**Hand-over note: visit to the provincial plant-protection service**

The service lends spraying aircraft to farm cooperatives and is tendering for a crop-spraying quadcopter with a 50-litre tank. Crews of two take it from field to field by van, and district workshops repair it. Bids are ranked on price once they meet the list below. We should plan for 400 a year.

What they need:

- It lifts 50 kg of liquid. With batteries and an empty tank it weighs 66.5 kg at most, so 116.5 kg at take-off.
- Their field chargers serve 68.4 V batteries. Hover at full load may draw 15.5 kW and must last 0.13 h.
- Each rotor can pull 520 N, for gusts and climbing out.
- It sprays at least 12 L/min. The pilot changes the drop size in flight, with no parts swapped.
- For the van it packs into 1.25 × 1.05 × 1.05 m. With batteries out and the tank empty, two people lift it: 50 kg at most.
- One person in gloves changes batteries and refills. Nothing they lift exceeds 16 kg, and the aircraft stands no higher than 0.9 m.
- It is packed and unpacked without tools, and the tank comes off for washing without tools.
- It stands in 120 mm stubble without touching anything but its landing gear.
- It lives with farm chemicals and sun, and is hosed down every evening.
- A workshop can replace a failed motor without soldering.

Our factory cost should stay under €7,500, including one set of batteries.

The maker is a small machine-building firm. Its machine tools have three axes, and two fitters assemble everything by hand. It can pay for a mould only where the part needs one.

**Design reasoning**

**What 116.5 kg asks of four rotors**

At 116.5 kg each rotor carries 116.5 × 9.81 / 4 = 286 N in hover. Ideal hover power falls as the rotor grows. With 56-inch propellers (711 mm radius, 1.59 m² of disc) it is 286^1.5 / √(2 × 1.225 × 1.59) = 2.45 kW a rotor, or 9.8 kW in all. The 15.5 kW limit then asks for 63% overall efficiency, which is realistic. 48-inch propellers would need 15.5 × 56/48 = 18.1 kW, so they lose. Rotor centres stand 1,612 mm apart along each side, which leaves 190 mm between neighbouring tips.

A direct-drive outrunner of 45 rpm/V turns each propeller, with no gearbox to wash or service. It is rated at 20 N m, with 36 N m peak. I estimate 18 N m in hover at 116.5 kg. At 45 rpm/V an ampere gives 0.21 N m, so the peak takes about 170 A from a 200 A controller. Two 6003 bearings carry the shaft, and a circlip below the lower one takes the 520 N of thrust.

**Two packs with the tank between them**

The flight needs 15.5 × 0.13 = 2.0 kWh. One 18-cell, 30 Ah pack holds 2.05 kWh and would land empty. I put case, board and switch at 1.4 kg of its 13.7; they don't shrink with the cells. A single 40 Ah pack would weigh about 12.3 × 4/3 + 1.4 = 17.8 kg, against a lifting limit of 16. So there are two packs of 20 Ah, each 12.3 × 2/3 + 1.4 = 9.6 kg, or 9.7 with its handle, one at each end of the tank. They share the current, about 113 A each in hover, and land about a quarter full. At 30 Ah each they would land half full, but the pair would weigh 8.2 kg more. I order them for 130 A steady and 300 A peak.

The nose bay holds flight controller and receivers and is longer than the tail bay. That puts tank and packs 56 mm behind the rotor centre. About 72 kg sits there, so the centre of mass lies some 34 mm aft and the rear rotors carry about 4% more than the mean.

**A frame cut from lengths**

A moulded carbon body would be lighter, but it needs large tools and much handwork. The cost aim decides for a ladder: two hollow 6063 beams, 30 × 70 × 856 mm, two extruded crossbeams and two laser-cut partitions, all joined by M5 screws. Sawing, routing and drilling jigs are enough.

The tank drops in from above. Its belly clears each partition by 2.5 mm, and its shoulder rests on four rubber pads. It is rotationally moulded in HDPE, since blow-mould tooling for a hollow this size doesn't pay at 400 a year.

**Arms that fold past each other**

Spread, the rotors are far too wide for the van. Arms on upright pins would meet in one plane as they fold in along the body's sides. I lean all four pins 10.5° toward the nose. Over 127° of fold the front motors then rise about 230 mm and the rear ones sink as much. The rear pair folds first. Lifting some 5 kg by 0.23 m takes 11 J, about 5 N m by hand on average.

The rotor stands 761 mm from its pin, so 520 N gives 396 N m. If the pin took it all, the couple over 77 mm between the ears' middles would be 5.1 kN. On a 12 mm pin in an 8.8 mm ear that is 49 MPa, against a yield of about 240 for milled 6061; fatigue round the holes still has to be worked out. Each fork and head works at the front and, upside down, at the rear, so two hands of each serve four corners. All their faces can be reached on three-axis machines with an angle plate.

The arm is a bought carbon tube, 50 × 46 mm. At the socket's mouth it sees 520 × 0.675 = 351 N m over 3,480 mm³, or 101 MPa. The layup isn't specified yet, so its maker has to state what it bears. The same tube in aluminium would add about 1 kg over four arms.

**Keeping the joint shut**

On the front arms the leaning pin turns 51 N m of the lift into a moment about itself, and the motor can add 36 N m. Over the lock's 73 mm lever that is 1.2 kN. A swinging M4 stud with a cam lever clamps with 1.7 kN through six disc springs. A plain bolt would hold too, but needs a tool. The cam rests 0.12 mm past its crest, and a sprung pin enters the lever only when it is shut. A second plunger holds the arm folded.

**From tank to drops**

Pressure nozzles tie drop size to orifice and pressure. Spinning discs tie it to speed, which the pilot can set, so one hangs on a stalk under each motor. At 3 L/min a disc of 38 mm radius turning at 15,000 rpm needs 0.05 kg/s × 0.038² × 1,571 = 0.11 N m, against 0.2 N m rated.

Two bought pumps of 8 L/min sit under the tank on a moulded cross, each feeding one side. They leave with the tank, so only two hose couplings and one plug part. Unscrewing the drain cap withdraws the filter and lets the tank's outlet valve shut.

**Standing in stubble**

With the arms spread, the pumps hang lowest, at 157 mm. Two bent 6061 tubes, 25 × 4 mm, form legs and skids. A 3 g landing puts about 870 N on each leg, or 1,750 N if one skid takes it all. At the mount's mouth the outward lean makes that 204 N m. Fore and aft the treads stand 76 mm inside the mouths, and worked as a frame with the skid the rake adds about 150 N m. Together that is √(204² + 150²) = 253 N m on 1,206 mm³, or 210 MPa without help from the crossbars, against the tube's yield of about 240. A 2 mm wall has 770 mm³ and would see 329 MPa. In a harder landing the legs bend first, and they unscrew, but one that folds under turning rotors can tip the aircraft onto its crew, so a drop test has to confirm the margin.

The mounts hang on M6 screws. On one skid, 1,750 N acting 110 mm outside the beam pulls each inner screw with about 4 kN, and the rake adds up to 1.5 kN. An M4 yields at 4 kN, an M6 at about 9.

**Leads that fold and stay dry**

Leads and hoses for the arms run inside beams, forks and arm tubes. A loose coil in each tube pays out 75 mm as the arm folds. Every electrical lead to the motor end parts at a plug in the tube's end. Foam seals close both electronics bays, and the boards need varnish, which the model doesn't specify yet. Each pack feeds busbars in its own bay, and ties through the beams parallel the two. Packs of unequal charge would send a surge through the ties; their protection boards must block it, and the order doesn't ask for that yet.

**Where a mould is worth paying for**

Covers, pod shells, stalks, discs, latches and battery guides have bosses, barbs or thin curved walls, so they are injection moulded. The radar saddle, one per aircraft, is sintered. Plates and decks are laser-cut. Hinge parts, motor housings, shafts, hubs and small tank fittings are milled or turned. Stators, magnet rings, controllers, blades, pumps, packs, avionics and valves are bought.

**Building and servicing it**

The fitters screw the ladder together, hang the legs, then add forks, guides and sockets. Decks go in with boards and busbars fitted. Each arm is built on the bench and hung on its pin; then come locks, covers, tank and packs. A lid over a 108 × 218 mm mouth serves refilling. A thumb tab frees each pack, and its handle leaves 34 mm for a glove.

**Check against the brief**

- *50 L, 50 kg:* not shown. Belly, shoulder and neck hold about 33 + 17 + 1 L to the brim, so there is little free space. A tank moulded 1% small each way loses 1.5 L, so the shoulder has to grow before the mould is ordered.
- *66.5 kg with batteries, 116.5 kg at take-off:* missed. The pieces come to 66.1 kg, but leads and hoses come on top: 10 m of 7 mm and 3 m of 9 mm power lead at about 0.11 and 0.2 kg/m make 1.7 kg, thin leads and hoses about 0.8. So I estimate 68.6 and 118.6 kg; with 30 Ah packs it would be 76.8 and 126.8. The missing 2.1 kg has to come from the metal. Forks and motor mounts, 6.4 kg together, are the next place to save; how much they can lose has to be worked out, and the model doesn't have it yet.
- *68.4 V:* met, 18 cells × 3.8 V. The chargers' plug and final voltage have to be asked of the buyer.
- *15.5 kW:* missed. At 118.6 kg hover takes about 15.5 × (118.6/116.5)^1.5 = 15.9 kW. At 116.5 kg it returns to 15.5 kW, if the 63% holds; there is no margin, so this has to be measured in hover.
- *0.13 h:* met on paper, using 2.1 of 2.7 kWh; to be tested, as is whether the cells bear the current.
- *520 N a rotor:* to be tested. Four give 1.8 times the real weight. In hover the rear motors need about 19 N m, nearly all of their rating, and at 520 N about 18 × 520/286 = 33 of 36 N m. Their heating in summer has to be worked out; if it is too much, they need a larger stator.
- *12 L/min:* 16 by pump rating; to be tested through the hoses.
- *Drop size in flight:* provided by disc speed; spectrum to be tested.
- *Packed size:* met, about 1,092 × 928 × 933 mm against 1,250 × 1,050 × 1,050.
- *Two-person lift, 50 kg:* not shown, about 68.6 − 19.4 = 49.2 kg with leads and hoses; to be weighed. Saving the 2.1 kg would bring it to 47.1.
- *One person in gloves:* to be tested.
- *16 kg per item:* met, 9.7 kg.
- *0.9 m high:* met only with arms spread and lid shut, 796 mm over the lid's catch. The lid passes about 940 mm as it opens, and the folded aircraft reaches 933 mm. I ask the buyer whether 0.9 m binds these two as well, since the van takes 1.05 m.
- *Packing and tank removal without tools:* met, with levers and plungers on the arms, and latches, couplings and a plug on the tank.
- *120 mm stubble:* met, 157 mm with the arms spread and about 128 mm folded, when the rear atomizers hang lowest. Skids that sink 8 mm use that up, so soft soil may call for longer legs. Stalks 35 mm longer would let the atomizers down to about 95 mm. Their spray needs testing this close to the motors.
- *Chemicals, sun, hosing:* to be tested.
- *Motor change without soldering:* met only as a unit with its controller. The three leads between them have no plugs, and need them if the buyer wants the motor changed alone.
- *€7,500:* not costed; parts, packs and hours have to be priced before we bid. The extruded ladder, the shared hinge parts and the plates cut without tooling serve it.

There is no stop button: the transmitter stops the motors, and each pack has its own switch.

design.py (build123d, millimetres) builds the pieces and their assembly, and ends with product, the parts list, where each made piece names the folder of its shop programs. Part 1 of 5:

FILE: design.py
"""A 50 litre crop-spraying quadcopter with two batteries, folding arms and four centrifugal atomizers."""

from collections import defaultdict, namedtuple
from functools import cache, partial
from math import acos, asin, atan2, cos, degrees, hypot, radians, sin, sqrt, tan

from build123d import *


# Layout
WHEELBASE = 2280
ROTOR_XY = WHEELBASE / 2 / sqrt(2)
ARM_Z, ARM_ANGLE = 565, 47.5
FRONT, REAR, LEFT, RIGHT = -1, 1, -1, 1
CORNERS = {"front left": (FRONT, LEFT), "front right": (FRONT, RIGHT), "rear left": (REAR, LEFT), "rear right": (REAR, RIGHT)}
TANK_X = 56
PACK_X = {FRONT: TANK_X - 254, REAR: TANK_X + 254}
PARTITION_X = (TANK_X - 187.5, TANK_X + 187.5)
CROSSBEAM_X = {FRONT: TANK_X - 343, REAR: TANK_X + 343}

# Side beams and cross members
BEAM_L, BEAM_W, BEAM_H, BEAM_Y = 856, 30, 70, 180
BEAM_INNER_Y, BEAM_TOP, BEAM_FOOT = BEAM_Y - BEAM_W, ARM_Z + BEAM_H / 2, ARM_Z - BEAM_H / 2
WALL_OUT, WALL_IN, WALL_TOP, WALL_FOOT = 5, 4, 4, 6
ARM_SLOT_X, ARM_SLOT = 257, (50, 26)  # leads and hose pass from beam to fork
NOSE_SLOT_X, NOSE_SLOT_Z, NOSE_SLOT = -372, 14, (84, 28)
HOSE_X, TEE_SLOT = -62, (42, 16)
FORK_SCREWS = [(218, 22), (218, -14), (320, 22), (320, -22)]  # along and up the beam, at the front
FORK_DOWELS, DOWEL_D, DOWEL_L = [(218, 4), (320, 0)], 8, 12
DOWEL_PRESS_D, DOWEL_SLIP_D = DOWEL_D - 0.03, DOWEL_D + 0.03  # undersize reamer in the fork, oversize in the beam
CROSSBEAM_W, CROSSBEAM_WALL, PORT_X, PORT_Z = 50, 2.5, 19, 23
PARTITION_T, PARTITION_H, PARTITION_SCREW_Z = 10, 60, 22
ANTENNA_X, ANTENNA_Y = -250, 170
PAYLOAD_PLUG_X, PAYLOAD_THREAD, RADIO_ANTENNA_X = 150, 13, -200  # under the right beam

# Landing gear
LEG_D, LEG_WALL, LEG_BEND_R, LEG_RAKE, LEG_LEAN = 25, 4, 70, 20, 14
SKID_Y, SKID_Z, SKID_STRAIGHT = 290, 21, 906
LEG_RISE = (BEAM_FOOT - SKID_Z) / cos(radians(LEG_LEAN))
LEG_PLAY = 0.2
LEG_END, LEG_BOLT, MOUNT_DEPTH = 10, 30, 46  # along the leg from the beam's underside
MOUNT_BOSS, MOUNT_FLANGE, MOUNT_FLANGE_T = (-13, 33, -13, 27), (-28, 48, -13, 16.5), 10
MOUNT_SCREWS = [(x, y) for x in (-21, 41) for y in (-4, 8)]
SLEEVE_X, SLEEVE_L, SLEEVE_D = 302, 72, 2 * SKID_Z
CROSSBAR_Z, CROSSBAR_D, CROSSBAR_WALL, CROSSBAR_END, CROSSBAR_BOLT = 320, 18, 1.5, 21, 31
TEE_L, TEE_W, TEE_REACH, TEE_SHIFT, TEE_SCREW_X, TEE_SLIT = 36, 25, 41, 6.5, -22, 2
RADAR_SCREW_Y, SADDLE_DROP = 22, 13

# Arm hinge: X along the spread arm, Y toward the side it folds to, Z along the pin
PIN_LEAN, FOLD = 10.5, 127  # the front arms rise and the rear arms sink as they fold
SOCKET_X, TUBE_Y, SOCKET_TO_ROTOR = 52, -30, 709
HEAD_H, HEAD_W, FORK_H, BUSH_FLANGE = 66, 60, 86, 1
FOLD_PIN_D, BUSH_D, BUSH_L, BUSH_FLANGE_D, PIN_D = 12, 14, 17, 20, 8
EAR_Z, DRAG_WASHER_D, DRAG_WASHER_T = HEAD_H / 2 + BUSH_FLANGE + 0.2, 27, 1.5  # each washer is squeezed by a fifth
STOP_X, FORK_WING, FORK_BASE_T = -14, 16, 12
FORK_BASE = (-62, 60)
WAY_D, WAY_DEPTH, WAY_ROUND, FORK_SLOT_DEPTH, FORK_POCKET_DEPTH = 30, 48, 5, 34, 12
SENSOR_D, SENSOR_L, SENSOR_GAP, SENSOR_LEAD_X = 6.5, 25, 1, -7
PLUNGER_D, PLUNGER_THREAD, PLUNGER_STROKE = 6, 10, 6
STOW_R, STOW_ANGLE, EAR_TIP = 18, 7, 27  # the plunger in one ear pins the folded arm
SOCKET_D, SOCKET_FLOOR, SOCKET_SHOULDER, SOCKET_MOUTH, TUBE_SCREW_X = 58, -42, -22, 34, 12
SOCKET_CHAMFER, GLUE_GAP = 0.8, 0.15
TUBE_D, TUBE_BORE, TUBE_L = 50, 46, 700
LOCK_Y, LOCK_PIVOT_X, LOCK_SEAT_X, LUG_H, LUG_Y, STUD_SLOT = -73, -26, 18, 23, -80, 7.2
# Two nests of three disc springs DIN 2093 A 14 clamp with 1.7 kN, against 1.2 kN in flight; the cam lies 0.12 past its crest
LOCK_SPRING, LOCK_NEST, LOCK_PRELOAD, LOCK_WASHER = (7.2, 14, 0.8, 1.1), 3, 0.3, (7.4, 16, 1.6)
NEST_H = LOCK_SPRING[3] + (LOCK_NEST - 1) * LOCK_SPRING[2]
CAM_FACE_X = LOCK_SEAT_X + 2 * LOCK_WASHER[2] + 2 * NEST_H - LOCK_PRELOAD
CAM_R, CAM_THROW, PAST_CENTRE, LEVER_H, LEVER_L = 9, 4, 14, 17, 74
LEVER_X = CAM_FACE_X + CAM_R + CAM_THROW * cos(radians(PAST_CENTRE))
STUD_L, STUD_AF, STUD_THREAD, STUD_SWING, LEVER_OPEN, LEVER_SWING = 75, 6, 13, 20, 62, 109.5
SAFETY_AT, SENSOR_AT = (39, 5), (20, 6)  # on the shut lever: where the safety pin enters it and where the sensor sees it
SAFETY_PLATE_T, SAFETY_SCREWS = 6, [(10.5, -66), (10.5, -75.5)]

# Pod: origin where the arm's axis meets the rotor's, X outward along the arm
MOUNT_R, MOUNT_TOP, MOUNT_FOOT, MOUNT_BACK, MOUNT_NOSE, MOUNT_EAR, MOUNT_SLIT = 29, 29, -42, -135, 35, 8, 2
MOUNT_CORE, MOUNT_BORE, MOUNT_SCREW_X = 48, TUBE_D + 0.1, -116
TUBE_START = SOCKET_FLOOR - SOCKET_TO_ROTOR
TUBE_END = TUBE_START + TUBE_L
CLAMP_SCREW_X, CLAMP_SCREW_Z = (-120, -90, -60), -35.5
PLATE_T = 3
PLATE_TOP = MOUNT_TOP + PLATE_T
POD_R, POD_TAIL_X, POD_TAIL_R, POD_WALL, POD_SPACER_L = 78, -106, 46, 2.5, 75
POD_FLOOR = MOUNT_TOP - POD_SPACER_L - POD_WALL
# height, centre and radius of the nose, centre and radius of the tail, wall's share across and along
POD_ROWS = [(MOUNT_TOP, 0, POD_R, POD_TAIL_X, POD_TAIL_R, 1, 0), (10, 1, 75, -106, 45, 1.05, 0.05), (-10, 6, 68, -107, 43, 1.15, 0.15), (-30, 15, 56, -112, 36, 1.25, 0.25), (POD_FLOOR, 26, 41, -121, 23, 0.6, -0.2)]
POD_RIB_ANGLES, POD_RIB_H = (-62, 62), 1.2
POD_SPACERS = [(41, 0), (6, 33.5), (6, -33.5)]
POD_SLOTS, POD_SLOT_W = [*[(x, 0, 32 + 3 * k) for k, x in enumerate(range(-122, -37, 12))], (32, -20, 22), (32, 20, 22)], 7  # they drain the shell and feed the motor with air
MOTOR_SCREWS = [(x, y) for x in (-24, 24) for y in (-22, 22)]
ESC_X, ESC_SIZE, ESC_SEAT = -109, (62, 84, 36), 25
ESC_SCREWS = [(x, y) for x in (-122, -102) for y in (-23, 23)]
ESC_GLANDS, GLAND_D, GLAND_L = [(-88, 34), (-88, -34), (-102, -35)], 9, 6  # plus, minus, signal

# Motor, by heights in the pod
MOTOR_D, SKIRT_TOP, SKIRT_WALL, BASE_FLOOR = 145, 45.5, 2, 4
STATOR_D, STATOR_BORE, STATOR_Z, STATOR_H, STATOR_SLOTS, STATOR_SHOULDER_D = 134, 96, 48, 25, 36, 102
SEAT_WALL, TOWER_D, TOWER_TOP, TOWER_LIP_D = 3, 44, 72, 31
BEARING_BORE, BEARING_D, BEARING_W, BEARING_RACE, BEARING_GAP = 17, 35, 10, 22.8, 18  # 6003
BEARING_SEAT_D, JOURNAL_D = BEARING_D - 0.015, BEARING_BORE + 0.005  # N7 and k5
SHAFT_FLANGE_D, SHAFT_FLANGE_Z, SHAFT_SHOULDER_D, SHAFT_PILOT_D = 44, 73.5, 21, 12
YOKE_Z, YOKE_H, YOKE_BORE, MAGNETS = 47, 30, 140, 42
BELL_UNDER, BELL_TOP, BELL_SPIGOT, BELL_RECESS_D = 81, 85, 3, 134
BELL_VENTS, VENT_R, VENT_W, VENT_ARC = 6, 51, 18, 28
PHASE_ANGLES, PHASE_Z, PHASE_D = (171, 180, 189), 40.5, 6.5
HUB_SCREWS = [(x, y) for x in (-11, 11) for y in (-11, 11)]
HUB_LIFT, HUB_T, HUB_PLATE_T, HUB_W, HUB_BOSS = 8, 10, 6, 44, (50, 36)
BLADE_X, BLADE_ROOT_T, BLADE_WASHER_T, BLADE_ANGLE, PROP_R = 45, 10, 1, 40, 711
PIVOT_D, BLADE_BUSH_D, BLADE_WASHER_D = 10, 18, 34
BLADE_SPRING, BLADE_SPRING_ROOM = (10.2, 20, 0.8, 1.35), 1  # DIN 2093 B 20 presses the friction washers with 650 N
HUB_Z = BELL_TOP + HUB_LIFT
BLADE_Z = HUB_Z + HUB_T + BLADE_WASHER_T + BLADE_ROOT_T / 2
HUB_TOP = BLADE_Z + BLADE_ROOT_T / 2 + 2 * BLADE_WASHER_T + BLADE_SPRING_ROOM
# radius, leading edge, trailing edge, pitch angle, thickness, rise
BLADE_ROWS = [(95, 26, -21, 7, 9.5, 1), (120, 35, -29, 12, 9, 2), (150, 40, -43, 14, 9, 2), (185, 42, -51, 15, 9, 1), (230, 43, -51, 14, 8.5, 1), (300, 44, -45, 13, 8, 1), (400, 46, -32, 11, 6.5, 1), (520, 47, -16, 9, 5, -1), (610, 43, -7, 7, 3.5, -5), (670, 30, -5, 6, 2.5, -9), (698, 18, -5, 5, 2, -12), (PROP_R, 5, -3, 5, 1.5, -14)]

# Atomizer, by heights in the pod
STALK_FLANGE_D, STALK_FLANGE_T, STALK_D, STALK_END, STALK_WALL, STALK_PIN_Z = 50, 4, 18, -137, 2, -131
STALK_COLLAR_H = 18
STALK_SCREWS = [(x, y) for x in (-13, 13) for y in (-13, 13)]
ATOMIZER_TOP, ATOMIZER_CAP_R, ATOMIZER_D, ATOMIZER_FOOT = -125, 13, 42, -169
GUARD_D, GUARD_RIM, GUARD_WALL, GUARD_SCREW_R = 84, -193, 2, 11
DISC_D, DISC_Z, DISC_T, DISC_HUB_T, DISC_RIBS = 76, -198, 2, 3, 24
CUP_Z, CUP_R, JET_Z, JET_D = -204, (9, 20), -200.5, 3  # the jets leave the shaft inside the disc's cup, under its face
FEED_X, STALK_LEAD_X, VALVE_X, VALVE_Z = -3, 4.2, -16, -7

# Tank: origin under the middle of its shoulder
TANK_Z, TANK_WALL = BEAM_TOP + 4, 3
TANK_HALF, SHOULDER_HALF, TANK_TOP, TANK_FLOOR = (180, 146), (186, 200), 131, -355
NECK_HALF, NECK_TOP, MOUTH = (73, 128), 170, (108, 218, 24)
TANK_PANELS = [(x, z, h) for x in (-110, 110) for z, h in ((-168, 66), (-240, 46))]
LATCH_GROOVE_Z, LATCH_GROOVE_H, LATCH_UNDERCUT, LATCH_SCREW_X, LATCH_SCREW_Z = 52, 18, 12, 11, -8
KEY_CHANNEL, KEY_SLEEVE = (30, 9, -20), (4.3, 14, 8)  # width, depth and top of the channel that passes the right beam's key
PAD_X, PAD_L = (-100, 100), 120
LID_SIZE, LID_RIM, LID_TOP, LID_WALL = (164, 276, 44), 153, 176, 3
LID_PIN_X, LID_PIN_Z, LID_POST_Y, LID_POST_W, LID_SWING = 92, 159, 62, 12, 115
CATCH_X, CATCH_OPEN, POST_SCREW_Y = -94, 135, 18
FLOOR_RISE, BREATHER_AT = (51, 33), (4, 160)
FLOOR_SLOPE, METER_Y, FLOAT_Y = (0.36, 0.33), 92, -72
METER_SCREWS = [(x, y) for x in (-30, 30) for y in (-39, 39)]
OUTLET_D, WELL_NUT_D, GROMMET_D = 32, 8, 14
MAIN_BORE, FITTING_BORE = 8, 7  # for 8 litres a minute

# Pump module
UNION_D, UNION_PITCH, UNION_BORE, UNION_NUT_D, UNION_FLUTES = 36, 1.5, 28, 46, 12
BRANCH_L, DRAIN_L, TAIL_COLLAR, TAIL_NECK_D, TAIL_L, TAIL_THREAD_D, TAIL_BORE, TAIL_KEY = 38, 29, 4, 26, 12, 24, 16, 14
PORT_DEPTH, PORT_SEAL_T, CONNECTOR_FLANGE = 11.6, 2, 4  # each tail squeezes its seal by a fifth
VALVE_SEAT, VALVE_LIFT = 13, 5.2
CROSS_Z = TANK_Z + TANK_FLOOR - CONNECTOR_FLANGE - TAIL_L - BRANCH_L

# Batteries
PACK_SIZE, PACK_CAP, PACK_SEAT_Z = (115, 274, 276), (127, 286, 17), 643
RAIL_T, RAIL_H, RAIL_PLAY = 3.5, 13, 0.3
GUIDE_W, GUIDE_FOOT, GUIDE_D, GUIDE_SCREW_X, BARB_Z = PACK_SIZE[0] + 2 * (RAIL_PLAY + RAIL_T), 536, 12.5, 35, 626
SOCKET_SIZE, SOCKET_SCREW_Y, SOCKET_LEAD_Y = (50, 124, 29), 24, 48

# Covers and decks
COVER_WALL, COVER_Y, DECK_T = 2.5, 186, 2
NOSE_BACK, NOSE_BREAK, NOSE_TIP, NOSE_TIP_Y = -313, -450, -546, 128
NOSE_RIM, NOSE_CHIN, NOSE_EAVE, NOSE_RIDGE, NOSE_RIDGE_Y = 547, 560, 634, 692, 55
ROOF_SLOPE, NOSE_DROP, RIDGE_SLOPE = 0.41, 0.55, 0.8
TAIL_FRONT, TAIL_BREAK, TAIL_END, TAIL_END_Y, TAIL_RIM, TAIL_ROOF, TAIL_DROP = 375, 470, 537, 104, 543, 645, 0.3
TAIL_CORNER = [(445, COVER_Y), (508, 159), (TAIL_END, TAIL_END_Y)]  # in plan it stays outside the rear rotors' discs
DECK_Z = {FRONT: 560, REAR: 544}
LONG_SPACER, SHORT_SPACER = 80, 65
COVER_POSTS = {FRONT: [(-328, 112, LONG_SPACER), (-482, 112, SHORT_SPACER)], REAR: [(441, 88, LONG_SPACER), (506, 116, SHORT_SPACER)]}
NOSE_DECK_SCREW_X, NOSE_DECK_SCREW_Z = (-345, -410), 544
TAIL_DECK_SCREW_Y = (-120, -76, 76, 120)
BUSBAR_X = {FRONT: (-350, -380), REAR: (452, 482)}  # plus, minus
BUSBAR_SIZE, BUSBAR_LUG_Y, BUSBAR_FEED_Y, INSULATOR_Y, INSULATOR_H, LUG_T = (18, 150, 4), 66, 14, 40, 20, 2
BOARD_X = {FRONT: -506, REAR: 511}
BOARD_SIZE = {FRONT: (44, 196), REAR: (38, 184)}
BOARD_HOLES = {FRONT: [(x, y) for x in (-17, 17) for y in (-70, 70)], REAR: [(x, y) for x in (-14, 14) for y in (-87, 87)] + [(-14, -39.5), (-14, 39.5)]}
BOARD_T, BOARD_LIFT = 1.6, 8
CONTROLLER_X, RADIO_Y = -442, 82
CAMERA_X, CAMERA_DROP, CAMERA_W = {FRONT: -497, REAR: 500}, {FRONT: 97, REAR: 42}, 26
CAMERA_SCREWS = [(-7, -3), (7, -3)]
DECK_GROMMETS = {FRONT: [(-474, 0), (-420, 128)], REAR: [(436, 0)]}
STRIP_T, STRIP_W, SEAL_T, BACK_SEAL_T, SEAL_BITE, NOSE_SEAL_X = 4, 10, 5, 8, 1.5, -286  # closed-cell foam round both bays
# Each lead's diameter, and where it passes the seal in a beam: behind the outer face, and above the middle
LEAD_D = {"tie": 9, "plus": 7, "minus": 7, "link": 6, "front atomizer": 5.5, "rear atomizer": 5.5, "signal": 3.5, "sensor": 2.5, "antenna": 2.5}
SEAL_LANES = {
    FRONT: {"tie": (16, -20), "plus": (20, 0), "minus": (20, 10), "link": (11, 10), "signal": (11, -9), "sensor": (11, -2), "antenna": (15, 22)},
    REAR: {"tie": (11, -10), "plus": (11, 1), "minus": (11, 11), "link": (21.5, -11), "rear atomizer": (21.5, -1.5), "front atomizer": (21.5, 8), "sensor": (12, 19), "signal": (14, 25)},
}

PITCH = {3: 0.5, 4: 0.7, 5: 0.8, 6: 1, 8: 1.25, 10: 1, 13: 1}  # M10 and M13 are fine threads
DRAFT = 1
UP, DOWN = (0, 0, 1), (0, 0, -1)
ON_FLOOR = (Align.CENTER, Align.CENTER, Align.MIN)

Bore = namedtuple("Bore", "at along d depth kind", defaults=["through"])  # through, blind, reamed, reamed blind, tapped, tapped fine or tapped blind


def rod(at, along, d, length, mode=Mode.ADD):
    """A cylinder from a point, in the piece that is being built."""
    with Locations(Plane(at, z_dir=along)):
        Cylinder(d / 2, length, align=ON_FLOOR, mode=mode)


def block(x0, x1, y0, y1, z0, z1, mode=Mode.ADD):
    """A box between limits, in the piece that is being built."""
    with Locations(((x0 + x1) / 2, (y0 + y1) / 2, (z0 + z1) / 2)):
        Box(abs(x1 - x0), abs(y1 - y0), abs(z1 - z0), mode=mode)


def sink(bores):
    """Cuts holes; a blind thread is drilled three pitches deeper, a blind reamed hole a millimetre."""
    cores = [b._replace(d=b.d - PITCH[b.d], depth=b.depth + 3 * PITCH[b.d]) for b in bores if b.kind == "tapped blind"]
    cores += [b._replace(d=b.d - 0.2, depth=b.depth + 1) for b in bores if b.kind == "reamed blind"]
    add([Solid.make_cylinder(b.d / 2, b.depth, Plane(b.at, z_dir=b.along)) for b in [*bores, *cores]], mode=Mode.SUBTRACT)


def outline(corners, plane=Plane.XY):
    """A face through corners (x, y) or (x, y, radius)."""
    with BuildSketch() as sketch:
        with BuildLine():
            FilletPolyline(*[c[:2] for c in corners], radius=[c[2] if len(c) > 2 else 0 for c in corners], close=True) if any(len(c) > 2 for c in corners) else Polyline(*corners, close=True)
        make_face()
    face = sketch.sketch.face()
    return plane * (face if face.normal_at().Z > 0 else -face)


def slot(length, width):
    with BuildSketch() as sketch:
        SlotOverall(length, width)
    return sketch.sketch.face()


def spin(corners, mode=Mode.ADD):
    """Revolves corners (radius, z) about Z, in the piece that is being built."""
    revolve(outline(corners, Plane.XZ), Axis.Z, mode=mode)


def polar(r, angle):
    return r * cos(radians(angle)), r * sin(radians(angle))


def rounded_block(facets, radius, inset=0):
    """The convex body behind facets (point, outward normal), every edge rounded; with inset, the room inside a wall so thick."""
    core = Solid.make_box(2000, 2000, 2000, Plane((-1000, -1000, -1000)))
    for point, normal in facets:
        core = core.split(Plane(point, z_dir=normal).offset(-radius), Keep.BOTTOM)
    return core.offset_3d([], radius - inset, kind=Kind.ARC)


def mirrored(facets, *axes):
    """The facets with their mirror images along the axes given (0 x, 1 y, 2 z)."""
    for k in axes:
        flip = lambda v: tuple(-c if i == k else c for i, c in enumerate(v))
        facets = facets + [(flip(p), flip(n)) for p, n in facets if n[k]]
    return facets


def arm_way(end, side):
    x, y = polar(1, ARM_ANGLE)
    return Vector(end * x, side * y, 0)


def pod_frame(end, side):
    return Plane((end * ROTOR_XY, side * ROTOR_XY, ARM_Z), x_dir=arm_way(end, side), z_dir=UP)


PIN_AXIS = Vector(-sin(radians(PIN_LEAN)), 0, cos(radians(PIN_LEAN)))
TUBE_TILT = degrees(asin(arm_way(FRONT, LEFT).dot(PIN_AXIS)))


def hinge_frame(end, side):
    way = arm_way(end, side)
    x = (way - PIN_AXIS * way.dot(PIN_AXIS)).normalized()
    z = PIN_AXIS * (end * side)
    socket = pod_frame(end, side).origin - way * SOCKET_TO_ROTOR
    return Plane(socket - x * SOCKET_X - z.cross(x) * TUBE_Y, x_dir=x, z_dir=z)


def socket_frame(side):
    """The tube's axis in the hinge: X along the tube."""
    return Location((SOCKET_X, TUBE_Y, 0), (0, side * TUBE_TILT, 0))


BASE_ANGLE = degrees(asin(-hinge_frame(FRONT, LEFT).x_dir.Y))
BASE_V = BEAM_Y + hinge_frame(FRONT, LEFT).origin.Y


def off_beam(u, v):
    """In the hinge: the point u along the beam and v away from it, counted from the pin."""
    c, s = polar(1, BASE_ANGLE)
    return u * c + v * s, v * c - u * s


def leg_point(rise):
    """The leg's centre line in its own plane: x at that rise over the skid."""
    x, z = polar(LEG_BEND_R, LEG_RAKE)
    return SKID_STRAIGHT / 2 + x - (rise - LEG_BEND_R - z) * tan(radians(LEG_RAKE))


def on_leg(end, side, z):
    rise = (z - SKID_Z) / cos(radians(LEG_LEAN))
    return Vector(end * leg_point(rise), side * (SKID_Y - rise * sin(radians(LEG_LEAN))), z)


def down_leg(end, side):
    return (on_leg(end, side, CROSSBAR_Z) - on_leg(end, side, BEAM_FOOT)).normalized()


TEE_ANGLE = degrees(asin(down_leg(REAR, RIGHT).Y))
CROSSBAR_L = round(2 * (on_leg(REAR, RIGHT, CROSSBAR_Z).Y - CROSSBAR_END))


# ---------------------------------------------------------------- frame

BEAM_SECTION = [(0, -BEAM_H / 2, 1.5), (BEAM_W, -BEAM_H / 2, 1.5), (BEAM_W, BEAM_H / 2, 1.5), (0, BEAM_H / 2, 1.5)]
BEAM_VOID = [(y, z, 1) for y, z in ((WALL_OUT, WALL_FOOT - BEAM_H / 2), (BEAM_W - WALL_IN, WALL_FOOT - BEAM_H / 2), (BEAM_W - WALL_IN, BEAM_H / 2 - WALL_TOP), (WALL_OUT, BEAM_H / 2 - WALL_TOP))]
FORK_SPOTS = [(end * x, -end * z) for end in (FRONT, REAR) for x, z in FORK_SCREWS]
DOWEL_SPOTS = [(end * x, -end * z) for end in (FRONT, REAR) for x, z in FORK_DOWELS]
CROSSBEAM_SPOTS = [(c + x, z) for c in CROSSBEAM_X.values() for x in (-PORT_X, PORT_X) for z in (-PORT_Z, PORT_Z)]
PARTITION_SPOTS = [(x, z) for x in PARTITION_X for z in (-PARTITION_SCREW_Z, PARTITION_SCREW_Z)]
GUIDE_SPOTS = [(c + x, 0) for c in PACK_X.values() for x in (-GUIDE_SCREW_X, GUIDE_SCREW_X)]
DECK_SPOTS = [(x, NOSE_DECK_SCREW_Z - ARM_Z) for x in NOSE_DECK_SCREW_X]
LATCH_SPOTS = [(TANK_X + x, LATCH_SCREW_Z) for x in (-LATCH_SCREW_X, LATCH_SCREW_X)]
HOSE_BLOCK_SCREWS = [(-16, 19), (16, -19)]
OUTER_SLOTS = [(-ARM_SLOT_X, 0, *ARM_SLOT), (ARM_SLOT_X, 0, *ARM_SLOT), (HOSE_X, 0, *TEE_SLOT)]
INNER_SLOTS = [(NOSE_SLOT_X, NOSE_SLOT_Z, *NOSE_SLOT)]


def beam_holes(side):
    """A side beam's origin lies halfway up its outer face."""
    inward = -side
    outer = lambda spots, d, kind="through": [Bore((x, 0, z), (0, inward, 0), d, WALL_OUT, kind) for x, z in spots]
    inner = lambda spots, d, kind="through": [Bore((x, inward * BEAM_W, z), (0, side, 0), d, WALL_IN, kind) for x, z in spots]
    top = on_leg(REAR, RIGHT, BEAM_FOOT)
    return [
        *outer(FORK_SPOTS, 6.6), *inner(FORK_SPOTS, 11), *outer(DOWEL_SPOTS, DOWEL_SLIP_D, "reamed"),
        *outer(CROSSBEAM_SPOTS + PARTITION_SPOTS, 9.5), *inner(CROSSBEAM_SPOTS + PARTITION_SPOTS, 5.5),
        *outer(LATCH_SPOTS + [(HOSE_X + inward * x, z) for x, z in HOSE_BLOCK_SCREWS], 4, "tapped"),
        *inner(GUIDE_SPOTS + DECK_SPOTS, 4, "tapped"),
        *[Bore((end * (top.X + x), inward * (BEAM_Y - top.Y - y), -BEAM_H / 2), UP, 6, WALL_FOOT, "tapped") for end in (FRONT, REAR) for x, y in MOUNT_SCREWS],
        Bore((ANTENNA_X, inward * (BEAM_Y - ANTENNA_Y), BEAM_H / 2), DOWN, 6, WALL_TOP, "tapped"),
        *[Bore((x, inward * BEAM_W / 2, -BEAM_H / 2), UP, d, WALL_FOOT, "tapped") for x, d in ((PAYLOAD_PLUG_X, PAYLOAD_THREAD), (RADIO_ANTENNA_X, 6))] * (side == RIGHT),
        *inner([(TANK_X, 0)], 4, "tapped") * (side == RIGHT),
    ]


def side_beam(side):
    with BuildPart() as beam:
        section = Plane.YZ.offset(-BEAM_L / 2)
        extrude(outline([(-side * y, z, r) for y, z, r in BEAM_SECTION], section), BEAM_L)
        extrude(outline([(-side * y, z, r) for y, z, r in BEAM_VOID], section), BEAM_L, mode=Mode.SUBTRACT)
        for slots, y, wall in ((OUTER_SLOTS, WALL_OUT / 2, WALL_OUT), (INNER_SLOTS, BEAM_W - WALL_IN / 2, WALL_IN)):
            with BuildSketch(Plane.XZ.offset(side * y)):
                for x, z, length, height in slots:
                    with Locations((x, z)):
                        SlotOverall(length, height)
            extrude(amount=wall / 2, both=True, mode=Mode.SUBTRACT)
        sink(beam_holes(side))
    return beam.part


def make_left_beam():
    return side_beam(LEFT)


def make_right_beam():
    return side_beam(RIGHT)


CROSSBEAM_SECTION = [(x * CROSSBEAM_W / 2, z * BEAM_H / 2, 2) for x, z in ((1, 1), (-1, 1), (-1, -1), (1, -1))]
PORT_BOSS = 4.5
VOID_CORNER = [(CROSSBEAM_W / 2 - CROSSBEAM_WALL, PORT_Z - PORT_BOSS, 1), (PORT_X - PORT_BOSS, PORT_Z - PORT_BOSS, 3), (PORT_X - PORT_BOSS, BEAM_H / 2 - CROSSBEAM_WALL, 1)]
CROSSBEAM_VOID = [(sx * x, sz * z, r) for sx, sz in ((1, 1), (-1, 1), (-1, -1), (1, -1)) for x, z, r in VOID_CORNER[:: sx * sz]]
PORTS = [(x, z) for x in (-PORT_X, PORT_X) for z in (-PORT_Z, PORT_Z)]
PORT_D = 5 - PITCH[5]
SOCKET_SCREWS = [(-PORT_X, -SOCKET_SCREW_Y), (-PORT_X, SOCKET_SCREW_Y), (PORT_X, 0)]
CROSSBEAM_HOLES = [
    *[Bore((x, side * BEAM_INNER_Y, z), (0, -side, 0), 5, 12, "tapped") for x, z in PORTS for side in (LEFT, RIGHT)],
    *[Bore((x, y, BEAM_H / 2), DOWN, 4, BEAM_H / 2 - PORT_Z + PORT_BOSS, "tapped") for x, y in SOCKET_SCREWS],
    *[Bore((CROSSBEAM_W / 2, y, PORT_Z), (-1, 0, 0), 4, CROSSBEAM_W / 2 - PORT_X + PORT_BOSS, "tapped") for y in TAIL_DECK_SCREW_Y],
]


def make_crossbeam():
    with BuildPart() as beam:
        extrude(outline(CROSSBEAM_SECTION, Plane.XZ), BEAM_INNER_Y, both=True)
        extrude(outline(CROSSBEAM_VOID, Plane.XZ), BEAM_INNER_Y, both=True, mode=Mode.SUBTRACT)
        sink([Bore((x, -BEAM_INNER_Y, z), (0, 1, 0), PORT_D, 2 * BEAM_INNER_Y) for x, z in PORTS] + CROSSBEAM_HOLES)
    return beam.part


PARTITION_HOLES = [Bore((end * BEAM_INNER_Y, y, PARTITION_T / 2), (-end, 0, 0), 5, 12, "tapped blind") for end in (-1, 1) for y in (-PARTITION_SCREW_Z, PARTITION_SCREW_Z)]


def make_partition():
    with BuildPart() as plate:
        with BuildSketch():
            Rectangle(2 * BEAM_INNER_Y, PARTITION_H)
            with GridLocations(92, 0, 3, 1):
                RectangleRounded(82, PARTITION_H - 16, 10, mode=Mode.SUBTRACT)
        extrude(amount=PARTITION_T)
        sink(PARTITION_HOLES)
    return plate.part


# ---------------------------------------------------------------- landing gear

LEG_STRAIGHT = (LEG_RISE - LEG_BEND_R * (1 + sin(radians(LEG_RAKE)))) / cos(radians(LEG_RAKE)) - LEG_END


def up_leg(end, length):
    """The point so far up the straight of a leg, in the leg's own plane."""
    x, z = polar(LEG_BEND_R, LEG_RAKE)
    dx, dz = polar(length, 90 + LEG_RAKE)
    return Vector(end * (SKID_STRAIGHT / 2 + x + dx), 0, LEG_BEND_R + z + dz)


LEG_BOLT_WAY = Vector(0, *polar(1, LEG_LEAN))
LEG_HOLES = [Bore(up_leg(end, LEG_STRAIGHT + LEG_END - LEG_BOLT) - LEG_BOLT_WAY * 15, LEG_BOLT_WAY, 5.2, 30) for end in (FRONT, REAR)]


def make_leg():
    with BuildPart() as leg:
        with BuildLine() as path:
            for end in (FRONT, REAR):
                Line(up_leg(end, LEG_STRAIGHT), up_leg(end, 0))
                TangentArc((end * SKID_STRAIGHT / 2, 0, 0), up_leg(end, 0), tangent=(end, 0, 0))
            Line((-SKID_STRAIGHT / 2, 0, 0), (SKID_STRAIGHT / 2, 0, 0))
        with BuildSketch(Plane(up_leg(FRONT, LEG_STRAIGHT), z_dir=up_leg(FRONT, 0) - up_leg(FRONT, 1))):
            Circle(LEG_D / 2)
            Circle(LEG_D / 2 - LEG_WALL, mode=Mode.SUBTRACT)
        sweep(path=path.wire())
        sink(LEG_HOLES)
    return leg.part


def leg_mount_holes(hand):
    bolt = down_leg(REAR, hand) * LEG_BOLT
    return [
        *[Bore((x, hand * y, -MOUNT_FLANGE_T), UP, 6.6, MOUNT_FLANGE_T) for x, y in MOUNT_SCREWS],
        Bore((bolt.X, hand * MOUNT_BOSS[3], bolt.Z), (0, -hand, 0), 5.2, MOUNT_BOSS[3] - abs(bolt.Y), "blind"),
        Bore((bolt.X, hand * MOUNT_BOSS[2], bolt.Z), (0, hand, 0), 5, 10, "tapped"),
    ]


def rounded_rectangle(limits, hand, radius):
    x0, x1, y0, y1 = limits
    return outline([(x0, hand * y0, radius), (x1, hand * y0, radius), (x1, hand * y1, radius), (x0, hand * y1, radius)])


def mount_boss(hand):
    return rounded_rectangle(MOUNT_BOSS, hand, 12)


def leg_mount(hand):
    """Its origin is where the leg's axis meets the beam."""
    way = down_leg(REAR, hand)
    with BuildPart() as mount:
        with BuildSketch() as flange:
            add([rounded_rectangle(MOUNT_FLANGE, hand, 3), mount_boss(hand)])
            fillet([v for v in flange.vertices() if abs(v.Y - hand * MOUNT_FLANGE[3]) < 0.01 and MOUNT_BOSS[0] < v.X < MOUNT_BOSS[1]], 3.5)
        extrude(amount=-MOUNT_FLANGE_T)
        extrude(mount_boss(hand), -2 * MOUNT_DEPTH)
        split(bisect_by=Plane(way * MOUNT_DEPTH, z_dir=way), keep=Keep.BOTTOM)
        rod(way * LEG_END, way, LEG_D + LEG_PLAY, MOUNT_DEPTH, Mode.SUBTRACT)
        with Locations(Plane(way * MOUNT_DEPTH, z_dir=-way)):
            Cone((LEG_D + LEG_PLAY) / 2 + 0.6, (LEG_D + LEG_PLAY) / 2, 0.6, align=ON_FLOOR, mode=Mode.SUBTRACT)
        sink(leg_mount_holes(hand))
    return mount.part


def make_leg_mount_a():
    return leg_mount(1)


def make_leg_mount_b():
    return leg_mount(-1)


TEE_WAY = Vector(cos(radians(TEE_ANGLE)), 0, sin(radians(TEE_ANGLE)))
TEE_HOLES = [
    Bore(TEE_WAY * 46, -TEE_WAY, CROSSBAR_D + 0.5, 46 - CROSSBAR_END + 0.5, "blind"),
    Bore(TEE_WAY * CROSSBAR_BOLT + Vector(0, TEE_W / 2, 0), (0, -1, 0), 4.5, TEE_W),
    Bore((TEE_SCREW_X, 8, TEE_SHIFT), (0, -1, 0), 4.5, 7),
    Bore((TEE_SCREW_X, -8, TEE_SHIFT), (0, 1, 0), 4, 7, "tapped"),
]


@cache
def tee_section():
    with BuildSketch() as section:
        Circle(LEG_D / 2 + 4)
        Rectangle(TEE_REACH, TEE_W, align=(Align.MIN, Align.CENTER))
        Rectangle(5 - TEE_SCREW_X, 16, align=(Align.MAX, Align.CENTER))
        fillet(section.vertices(), 1.5)
        Circle(LEG_D / 2, mode=Mode.SUBTRACT)
    return section.sketch.face()


def make_tee_clamp():
    with BuildPart() as clamp:
        extrude(Pos(0, 0, TEE_SHIFT) * tee_section(), TEE_L / 2, both=True)
        block(2 * TEE_SCREW_X, 0, -TEE_SLIT / 2, TEE_SLIT / 2, -TEE_L, TEE_L, Mode.SUBTRACT)
        sink(TEE_HOLES)
    return clamp.part


CROSSBAR_BOLT_Y = on_leg(REAR, RIGHT, CROSSBAR_Z).Y - CROSSBAR_BOLT


def tee_frame(end, side):
    z = -down_leg(end, side)
    inward = Vector(0, -side, 0)
    return Plane(on_leg(end, side, CROSSBAR_Z), x_dir=inward - z * inward.dot(z), z_dir=z)


CROSSBAR_BOLT_WAY = tee_frame(FRONT, LEFT).y_dir
CROSSBAR_HOLES = [
    *[Bore(Vector(0, y, 0) - CROSSBAR_BOLT_WAY * CROSSBAR_D / 2, CROSSBAR_BOLT_WAY, 4.5, CROSSBAR_D) for y in (-CROSSBAR_BOLT_Y, CROSSBAR_BOLT_Y)],
    *[Bore((0, y, CROSSBAR_D / 2), DOWN, 4.5, CROSSBAR_D) for y in (-RADAR_SCREW_Y, RADAR_SCREW_Y)],
]


def make_crossbar():
    with BuildPart() as bar:
        with BuildSketch(Plane.XZ):
            Circle(CROSSBAR_D / 2)
            Circle(CROSSBAR_D / 2 - CROSSBAR_WALL, mode=Mode.SUBTRACT)
        extrude(amount=CROSSBAR_L / 2, both=True)
        sink(CROSSBAR_HOLES)
    return bar.part


SLEEVE_BORE = LEG_D - 0.4


def make_skid_sleeve():
    """Four treads; it is stretched over the tube."""
    pitch, tread, root = 20, 12, SLEEVE_D / 2 - 3
    ribs = [c for k in range(4) for z in [k * pitch - SLEEVE_L / 2] for c in ((root, z), (SLEEVE_D / 2, z + 1.5, 1.5), (SLEEVE_D / 2, z + tread - 1.5, 1.5), (root, z + tread))]
    with BuildPart() as sleeve:
        spin([(SLEEVE_BORE / 2, -SLEEVE_L / 2), *ribs, (SLEEVE_BORE / 2, SLEEVE_L / 2)])
    return sleeve.part


SADDLE_L = 64
SADDLE_HOLES = [Bore((0, y, -SADDLE_DROP), UP, 4.5, 6) for y in (-RADAR_SCREW_Y, RADAR_SCREW_Y)]


@cache
def saddle_section():
    with BuildSketch() as section:
        add(outline([(-16, -SADDLE_DROP, 1), (16, -SADDLE_DROP, 1), (16, 3 - SADDLE_DROP, 1), (11, 3 - SADDLE_DROP, 2), (11, -3, 1), (-11, -3, 1), (-11, 3 - SADDLE_DROP, 2), (-16, 3 - SADDLE_DROP, 1)]))
        Circle(CROSSBAR_D / 2, mode=Mode.SUBTRACT)
    return section.sketch.face()


def make_radar_saddle():
    with BuildPart() as saddle:
        extrude(Plane.XZ * saddle_section(), SADDLE_L / 2, both=True)
        sink(SADDLE_HOLES)
    return saddle.part


# ---------------------------------------------------------------- arm hinge and lock

BASE_OUT = Vector(*off_beam(0, 1), 0)
STUD_SLOT_Y = (LOCK_Y + 5, LOCK_Y - (STOP_X - LOCK_PIVOT_X) * tan(radians(STUD_SWING)) - STUD_AF / sqrt(3) / cos(radians(STUD_SWING)))
STUD_SLOT_DEPTH = 20


def on_base(side, x, z):
    """The point of the fork's base that lies on the beam's face at x, z."""
    return hinge_frame(FRONT, side).to_local_coords(Vector(x, side * BEAM_Y, ARM_Z + z))


def way_start(side):
    """Where the tube's axis meets the stop face."""
    return Vector(STOP_X, TUBE_Y, side * (SOCKET_X - STOP_X) * tan(radians(TUBE_TILT)))


def base_slot_plane(side):
    return Plane(on_base(side, -ARM_SLOT_X, 0), x_dir=on_base(side, 1, 0) - on_base(side, 0, 0), z_dir=BASE_OUT)


def fork_screw_holes(side):
    return [Bore(on_base(side, -x, z), BASE_OUT, 6, *((13, "tapped blind") if x < ARM_SLOT_X else (FORK_BASE_T, "tapped"))) for x, z in FORK_SCREWS]


def fork_dowel_holes(side):
    return [Bore(on_base(side, -x, z), BASE_OUT, DOWEL_PRESS_D, DOWEL_L - WALL_OUT + 0.5, "reamed blind") for x, z in FORK_DOWELS]


def cut_way(side, way, depth):
    """The way for hose and leads, from the stop face along x, with a rounded mouth, in the piece that is being built."""
    r, lip = WAY_D / 2, WAY_D / 2 + WAY_ROUND + 0.5
    plane = Plane(way_start(side), x_dir=(0, 1, 0), z_dir=(0, 0, -way))
    revolve(outline([(0, -1), (lip, -1), (lip, 0), (r, 0, WAY_ROUND), (r, depth), (0, depth)], plane), Axis(way_start(side), (1, 0, 0)), mode=Mode.SUBTRACT)


FORK_POCKET = [(STOP_X - 7, FORK_WING - 8, 5.5), (STOP_X - 7, -HEAD_W + 9, 5.5), (*off_beam(8, BASE_V + 22), 5.5), (*off_beam(FORK_BASE[0] + 9, BASE_V + 22), 5.5)]


FORK_PIN_HOLES = [Bore((0, 0, FORK_H / 2), DOWN, FOLD_PIN_D, FORK_H, "reamed"), Bore((LOCK_PIVOT_X, LOCK_Y, LUG_H / 2), DOWN, PIN_D, LUG_H, "reamed")]


def stow_thread(side):
    """A fork is upside down at the rear, so the plunger stands on the front forks, clear of the folded blades, and hangs under the rear ones."""
    return Bore((*polar(STOW_R, STOW_ANGLE), -side * FORK_H / 2), (0, 0, side), PLUNGER_THREAD, FORK_H / 2 - EAR_Z, "tapped")


def stow_hole(side):
    return Bore((*polar(STOW_R, STOW_ANGLE - FOLD), -side * HEAD_H / 2), (0, 0, side), PLUNGER_D + 0.2, PLUNGER_STROKE, "blind")


def stud_slot():
    return Plane.YZ.offset(STOP_X) * Pos(sum(STUD_SLOT_Y) / 2, 0) * slot(STUD_SLOT_Y[0] - STUD_SLOT_Y[1], STUD_SLOT)


def base_slot(side):
    return base_slot_plane(side) * slot(*ARM_SLOT)


def fork(side):
    wing, heel = (STOP_X, FORK_WING), (STOP_X, -HEAD_W)
    toe = off_beam(FORK_BASE[1], BASE_V + FORK_BASE_T)
    notch_x = (BASE_V + FORK_BASE_T + HEAD_W * cos(radians(BASE_ANGLE))) / sin(radians(BASE_ANGLE))
    with BuildPart() as part:
        with BuildSketch():
            add(outline([wing, (STOP_X, toe[1]), off_beam(FORK_BASE[1], BASE_V), (*off_beam(FORK_BASE[0], BASE_V), 2), (*off_beam(FORK_BASE[0], BASE_V + 22), 12)]))
            add(outline([wing, heel, (EAR_TIP, -4, 10), (EAR_TIP, 12, 10)]))
        extrude(amount=FORK_H / 2, both=True)
        block(STOP_X, 30, -100, 40, -EAR_Z, EAR_Z, Mode.SUBTRACT)
        notch = outline([(10, -HEAD_W), (notch_x, -HEAD_W, 5.5), off_beam(FORK_BASE[1] + 30, BASE_V + FORK_BASE_T)])
        for way in (1, -1):
            extrude(Pos(0, 0, way * LUG_H / 2) * notch, way * FORK_H, mode=Mode.SUBTRACT)
            extrude(Pos(0, 0, way * FORK_H / 2) * outline(FORK_POCKET), -way * FORK_POCKET_DEPTH, mode=Mode.SUBTRACT)
        extrude(stud_slot(), -STUD_SLOT_DEPTH, mode=Mode.SUBTRACT)
        extrude(base_slot(side), FORK_SLOT_DEPTH, mode=Mode.SUBTRACT)
        cut_way(side, -1, WAY_DEPTH)
        sink([*FORK_PIN_HOLES, stow_thread(side), *fork_screw_holes(side), *fork_dowel_holes(side)])
    return part.part


def make_left_fork():
    return fork(LEFT)


def make_right_fork():
    return fork(RIGHT)


STUD_SEAT_Y = LOCK_Y + STUD_AF / sqrt(3)
HEAD_LUG_BACK, HEAD_WAY_DEPTH = 3, 30
BUSH_HOLE = Bore((0, 0, HEAD_H / 2), DOWN, BUSH_D, HEAD_H, "reamed")
# A head serves front and rear, upside down at one end, so both faces of its lug are tapped
SAFETY_THREADS = [Bore((x, y, way * LUG_H / 2), (0, 0, -way), 4, 7.5, "tapped blind") for x, y in SAFETY_SCREWS for way in (1, -1)]


def tube_screw_holes(side):
    """They stand upright on the spread arm, and so clock the tube and its motor."""
    frame, at = hinge_frame(FRONT, side), (socket_frame(side) * Pos(TUBE_SCREW_X, 0, 0)).position
    up = frame.to_local_coords(frame.origin + Vector(UP))
    return [Bore(at + up * way * SOCKET_D / 2, up * -way, 5, 5, "tapped") for way in (1, -1)]


def sensor_lead_hole(side):
    return Bore(Vector(SENSOR_LEAD_X, -HEAD_W, way_start(side).Z), (0, 1, 0), 7, HEAD_W + TUBE_Y - WAY_D / 2 + 1)


@cache
def head_outline(length):
    """Two flats stop the arm spread and folded, and the lug takes the lock's washer; its tip falls away, so the stud can swing in."""
    flank = Vector(*polar(-STOP_X, 180 - FOLD), 0)
    run = Vector(*polar(1, 90 - FOLD), 0)
    start, heel = flank + run * 3, flank - run * (flank.Y / run.Y)
    with BuildSketch() as sketch:
        with BuildLine():
            FilletPolyline(start, heel, (length, 0), (length, -HEAD_W), (LOCK_SEAT_X, -HEAD_W), (LOCK_SEAT_X, LOCK_Y - 1.5), (LOCK_SEAT_X - 1, LUG_Y), (HEAD_LUG_BACK, LUG_Y), (HEAD_LUG_BACK, -HEAD_W), (STOP_X, -HEAD_W), (STOP_X, -3), radius=[7.5, 0, 0, 5.5, 0, 2, 3, 5.5, 2])
            ThreePointArc((STOP_X, -3), polar(-STOP_X - 1.5, 180 - FOLD / 2), start)
        make_face()
    face = sketch.sketch.face()
    return face if face.normal_at().Z > 0 else -face


def arm_head(side):
    socket = Plane(socket_frame(side))
    along = lambda t: socket.origin + socket.x_dir * t
    with BuildPart() as head:
        extrude(head_outline(50), HEAD_H / 2, both=True)
        for way in (1, -1):
            block(STOP_X, 50, -HEAD_W, LUG_Y, way * LUG_H / 2, way * HEAD_H, Mode.SUBTRACT)
        block(STOP_X, 50, STUD_SEAT_Y, LUG_Y, -STUD_SLOT / 2, STUD_SLOT / 2, Mode.SUBTRACT)
        split(bisect_by=Plane(along(SOCKET_SHOULDER), z_dir=socket.x_dir), keep=Keep.BOTTOM)
        rod(along(SOCKET_SHOULDER), socket.x_dir, SOCKET_D, SOCKET_MOUTH - SOCKET_SHOULDER)
        rod(along(SOCKET_FLOOR), socket.x_dir, TUBE_D + GLUE_GAP, 100, Mode.SUBTRACT)
        cut_way(side, 1, HEAD_WAY_DEPTH)
        chamfer([e for e in head.edges().filter_by(GeomType.CIRCLE) if (e.arc_center - along(SOCKET_MOUTH)).length < 0.01], SOCKET_CHAMFER)
        sink([BUSH_HOLE, stow_hole(side), *SAFETY_THREADS, sensor_lead_hole(side), *tube_screw_holes(side)])
    return head.part


def make_left_head():
    return arm_head(LEFT)


def make_right_head():
    return arm_head(RIGHT)


CLIP_T, CLIP_GROOVE_W, PIN_GROOVE_D = 1, 1.1, 11.5  # DIN 471 for a 12 shaft
PIN_PLAY, PIN_HEAD_D, PIN_HEAD_H, PIN_GRIP, PIN_L = 0.05, 17, 3, FORK_H + 0.1, FORK_H + 3.5


def make_fold_pin():
    """Solid through both ears; a circlip under the fork keeps it."""
    r, groove = (FOLD_PIN_D - PIN_PLAY) / 2, -PIN_GRIP - CLIP_GROOVE_W
    with BuildPart() as pin:
        spin([(0, -PIN_L), (r - 0.5, -PIN_L), (r, 0.8 - PIN_L), (r, groove), (PIN_GROOVE_D / 2, groove), (PIN_GROOVE_D / 2, -PIN_GRIP), (r, -PIN_GRIP), (r, 0), (PIN_HEAD_D / 2, 0), (PIN_HEAD_D / 2, PIN_HEAD_H), (0, PIN_HEAD_H)])
    return pin.part


FINE_PITCH, SET_SCREW_L = 0.5, 8
STUD_ENDS = [(1, FINE_PITCH), (-1, PITCH[4])]
STUD_PIN_HOLES = [Bore((PIN_D / 2, 0, 0), (-1, 0, 0), 4, PIN_D, "tapped"), Bore((0, 0, LUG_H / 2), DOWN, 4, LUG_H / 2 - 1, "tapped")]
LEVER_PIN_HOLES = [Bore((PIN_D / 2, 0, 0), (-1, 0, 0), 4, PIN_D, "tapped fine")]


def lock_pin(length, holes):
    with BuildPart() as pin:
        Cylinder((PIN_D - PIN_PLAY) / 2, length)
        chamfer(pin.edges().filter_by(GeomType.CIRCLE), 0.4)
        sink(holes)
    return pin.part


def make_stud_pin():
    return lock_pin(LUG_H, STUD_PIN_HOLES)


def make_lever_pin():
    return lock_pin(LEVER_H, LEVER_PIN_HOLES)


def make_lock_stud():
    """Its end at +z has the fine pitch, so a turn draws the lock 0.2 tighter; a set screw keeps the setting."""
    with BuildPart() as stud:
        with BuildSketch():
            RegularPolygon(STUD_AF / 2, 6, major_radius=False)
        extrude(amount=STUD_L / 2 - STUD_THREAD, both=True)
        Cylinder(2, STUD_L)
        chamfer([e for e in stud.edges() if abs(e.center().Z) > STUD_L / 2 - 0.1], 0.5)
    return stud.part


LEVER_SLOT_X = 8
LEVER_HOLES = [Bore((0, 0, LEVER_H / 2), DOWN, PIN_D, LEVER_H, "reamed"), Bore((*SAFETY_AT, LEVER_H / 2), DOWN, PLUNGER_D + 0.6, LEVER_H)]


def make_lock_lever():
    """Its cam has passed dead centre when its pad lies on the socket; only then can the safety pin enter it."""
    pad, (x, y) = TUBE_Y - SOCKET_D / 2 - LOCK_Y, polar(CAM_THROW, 180 + PAST_CENTRE)
    back = Vector(x, y) + Vector(polar(CAM_R, -79))
    with BuildPart() as lever:
        with BuildSketch():
            with Locations((x, y)):
                Circle(CAM_R)
            add(outline([(x, y + CAM_R), (30, y + CAM_R, 6), (36, pad, 2), (43, pad, 2), (50, 7, 6), (LEVER_L, 4, 2), (LEVER_L, -1, 2), (40, -2, 30), (back.X, back.Y)]))
        extrude(amount=LEVER_H / 2, both=True)
        block(-20, LEVER_SLOT_X, -20, 20, -STUD_SLOT / 2, STUD_SLOT / 2, Mode.SUBTRACT)
        sink(LEVER_HOLES)
    return lever.part


def under_lever(x, y):
    return LEVER_X + x, LOCK_Y + y

SAFETY_PLATE_HOLES = [Bore((*at, SAFETY_PLATE_T), DOWN, d, SAFETY_PLATE_T, kind) for at, d, kind in (*[(at, 4.5, "through") for at in SAFETY_SCREWS], (under_lever(*SAFETY_AT), PLUNGER_THREAD, "tapped"), (under_lever(*SENSOR_AT), SENSOR_D + 0.1, "through"))]


def safety_plate_outline():
    tip = round(LEVER_X + SAFETY_AT[0]) + 9
    return outline([(-2, -HEAD_W, 1), (-2, -66, 3), (5, LUG_Y - 1, 4), (tip, LUG_Y + 3, 7), (tip, -HEAD_W, 4)])


def make_safety_plate():
    """It lies under the head's lug, with its edge against the head, and carries safety pin and sensor."""
    with BuildPart() as plate:
        extrude(safety_plate_outline(), SAFETY_PLATE_T)
        sink(SAFETY_PLATE_HOLES)
    return plate.part


PLUNGER_THREAD_L, PLUNGER_BARREL, PLUNGER_CHAMBER, PLUNGER_TIP = 8, 11, 8, 14.5


def make_plunger_body():
    r = PLUNGER_D / 2 + 0.03
    with BuildPart() as body:
        with BuildSketch():
            RegularPolygon(6.5, 6, major_radius=False)
            Circle(r, mode=Mode.SUBTRACT)
        extrude(amount=-5)
        spin([(r, PLUNGER_THREAD_L), (PLUNGER_THREAD / 2, PLUNGER_THREAD_L), (PLUNGER_THREAD / 2, -5), (5.5, -5), (5.5, -PLUNGER_BARREL), (2.03, -PLUNGER_BARREL), (2.03, -PLUNGER_CHAMBER), (r, -PLUNGER_CHAMBER)])
    return body.part


def make_plunger_pin():
    """As its spring holds it, right out."""
    r, shoulder, knob = PLUNGER_D / 2, PLUNGER_STROKE - PLUNGER_CHAMBER, -PLUNGER_BARREL
    with BuildPart() as pin:
        spin([(0, PLUNGER_TIP), (r - 0.5, PLUNGER_TIP), (r, PLUNGER_TIP - 0.5), (r, shoulder), (2, shoulder), (2, knob), (5.7, knob), (5.7, knob + 5.5), (7.5, knob + 5.5), (7.5, knob + 1, 1), (9, knob - 1, 1), (9, knob - 4, 1.5), (0, knob - 4)])
    return pin.part


def disc_spring(bore, d, thickness, height):
    """Free, on its rim."""
    with BuildPart() as spring:
        spin([(d / 2, 0), (d / 2, thickness), (bore / 2, height), (bore / 2, height - thickness)])
    return spring.part


def make_fold_bush():
    with BuildPart() as bush:
        spin([(FOLD_PIN_D / 2, BUSH_FLANGE), (BUSH_FLANGE_D / 2, BUSH_FLANGE), (BUSH_FLANGE_D / 2, 0), (BUSH_D / 2, 0), (BUSH_D / 2, BUSH_FLANGE - BUSH_L), (FOLD_PIN_D / 2, BUSH_FLANGE - BUSH_L)])
    return bush.part


def make_arm_sensor():
    with BuildPart() as sensor:
        rod((0, 0, 0), DOWN, SENSOR_D, SENSOR_L)
    return sensor.part


def make_arm_tube():
    with BuildPart() as tube:
        with BuildSketch(Plane.YZ):
            Circle(TUBE_D / 2)
            Circle(TUBE_BORE / 2, mode=Mode.SUBTRACT)
        extrude(amount=TUBE_L)
        sink([Bore((TUBE_SCREW_X - SOCKET_FLOOR, 0, -TUBE_D / 2), UP, 5.1, TUBE_D), Bore((MOUNT_SCREW_X - TUBE_START, -TUBE_D / 2, 0), (0, 1, 0), 5.1, TUBE_D)])
    return tube.part


# ---------------------------------------------------------------- pod and motor

MOUNT_HOLES = [
    *[Bore((x, y, MOUNT_TOP), DOWN, 5, *((14, "tapped") if x > 0 else (10.5, "tapped blind"))) for x, y in MOTOR_SCREWS],
    *[Bore((x, y, MOUNT_TOP), DOWN, 4, 9, "tapped blind") for x, y in ESC_SCREWS],
    *[Bore((x, MOUNT_EAR, CLAMP_SCREW_Z), (0, -1, 0), 5.5, MOUNT_EAR - MOUNT_SLIT / 2) for x in CLAMP_SCREW_X],
    *[Bore((x, -MOUNT_EAR, CLAMP_SCREW_Z), (0, 1, 0), 5, MOUNT_EAR - MOUNT_SLIT / 2, "tapped") for x in CLAMP_SCREW_X],
    *[Bore((MOUNT_SCREW_X, way * MOUNT_R, 0), (0, -way, 0), 5, 5, "tapped") for way in (1, -1)],
]


@cache
def mount_section():
    with BuildSketch() as section:
        Circle(MOUNT_R)
        Rectangle(2 * MOUNT_R, MOUNT_TOP, align=(Align.CENTER, Align.MIN))
        Rectangle(2 * MOUNT_EAR, -MOUNT_FOOT, align=(Align.CENTER, Align.MAX))
        fillet([v for v in section.vertices() if abs(v.Y) > 1], 1.5)
        Circle(MOUNT_CORE / 2, mode=Mode.SUBTRACT)
    return section.sketch.face()


def make_motor_mount():
    """A slit clamp with a shoulder for the tube and two screws into it, cut off at 45 degrees so that hose and leads fan out under the motor."""
    with BuildPart() as mount:
        extrude(Plane.YZ.offset(MOUNT_BACK) * mount_section(), MOUNT_NOSE - MOUNT_BACK)
        split(bisect_by=Plane((MOUNT_NOSE, 0, MOUNT_TOP), z_dir=(1, 0, -1)), keep=Keep.BOTTOM)
        rod((MOUNT_BACK, 0, 0), (1, 0, 0), MOUNT_BORE, TUBE_END - MOUNT_BACK, Mode.SUBTRACT)
        chamfer(mount.edges().filter_by(GeomType.CIRCLE).group_by(Axis.X)[0].filter_by(lambda e: abs(e.radius - MOUNT_BORE / 2) < 0.01), SOCKET_CHAMFER)
        block(MOUNT_BACK, MOUNT_NOSE, -MOUNT_SLIT / 2, MOUNT_SLIT / 2, MOUNT_FOOT, 0, Mode.SUBTRACT)
        sink(MOUNT_HOLES)
    return mount.part


def teardrop(z, nose_x, nose_r, tail_r, tail_x=POD_TAIL_X):
    turn = degrees(acos((tail_r - nose_r) / (nose_x - tail_x)))
    (x0, y0), (x1, y1) = polar(nose_r, turn), polar(tail_r, turn)
    x0, x1 = x0 + nose_x, x1 + tail_x
    with BuildSketch(Plane.XY.offset(z)) as sketch:
        with BuildLine():
            ThreePointArc((x0, -y0), (nose_x + nose_r, 0), (x0, y0))
            Line((x0, y0), (x1, y1))
            ThreePointArc((x1, y1), (tail_x - tail_r, 0), (x1, -y1))
            Line((x1, -y1), (x0, -y0))
        make_face()
    return sketch.sketch.face()


def make_pod_plate():
    holes = [(0, 0, TOWER_LIP_D), *[(*p, 5.5) for p in MOTOR_SCREWS], *[(*p, 4.5) for p in ESC_SCREWS + POD_SPACERS], *[(*p, GLAND_D + 0.5) for p in ESC_GLANDS]]
    with BuildPart() as plate:
        with BuildSketch():
            add(teardrop(0, 0, POD_R, POD_TAIL_R))
            for x, y, d in holes + [(*polar(58, a), 22) for a in (-120, -60, -25, 25, 60, 120)]:
                with Locations((x, y)):
                    Circle(d / 2, mode=Mode.SUBTRACT)
        extrude(amount=PLATE_T)
    return plate.part


@cache
def pod_body(wall):
    """The keeled bowl under the motor; with a wall, the room in it."""
    rows = [(max(z, POD_FLOOR + wall), x + wall * shift, nose - wall * lean, tail - wall * 1.05, tail_x) for z, x, nose, tail_x, tail, lean, shift in POD_ROWS]
    with BuildPart() as bowl:
        add(Solid.make_loft([teardrop(*row).outer_wire() for row in rows]))
    return bowl.part
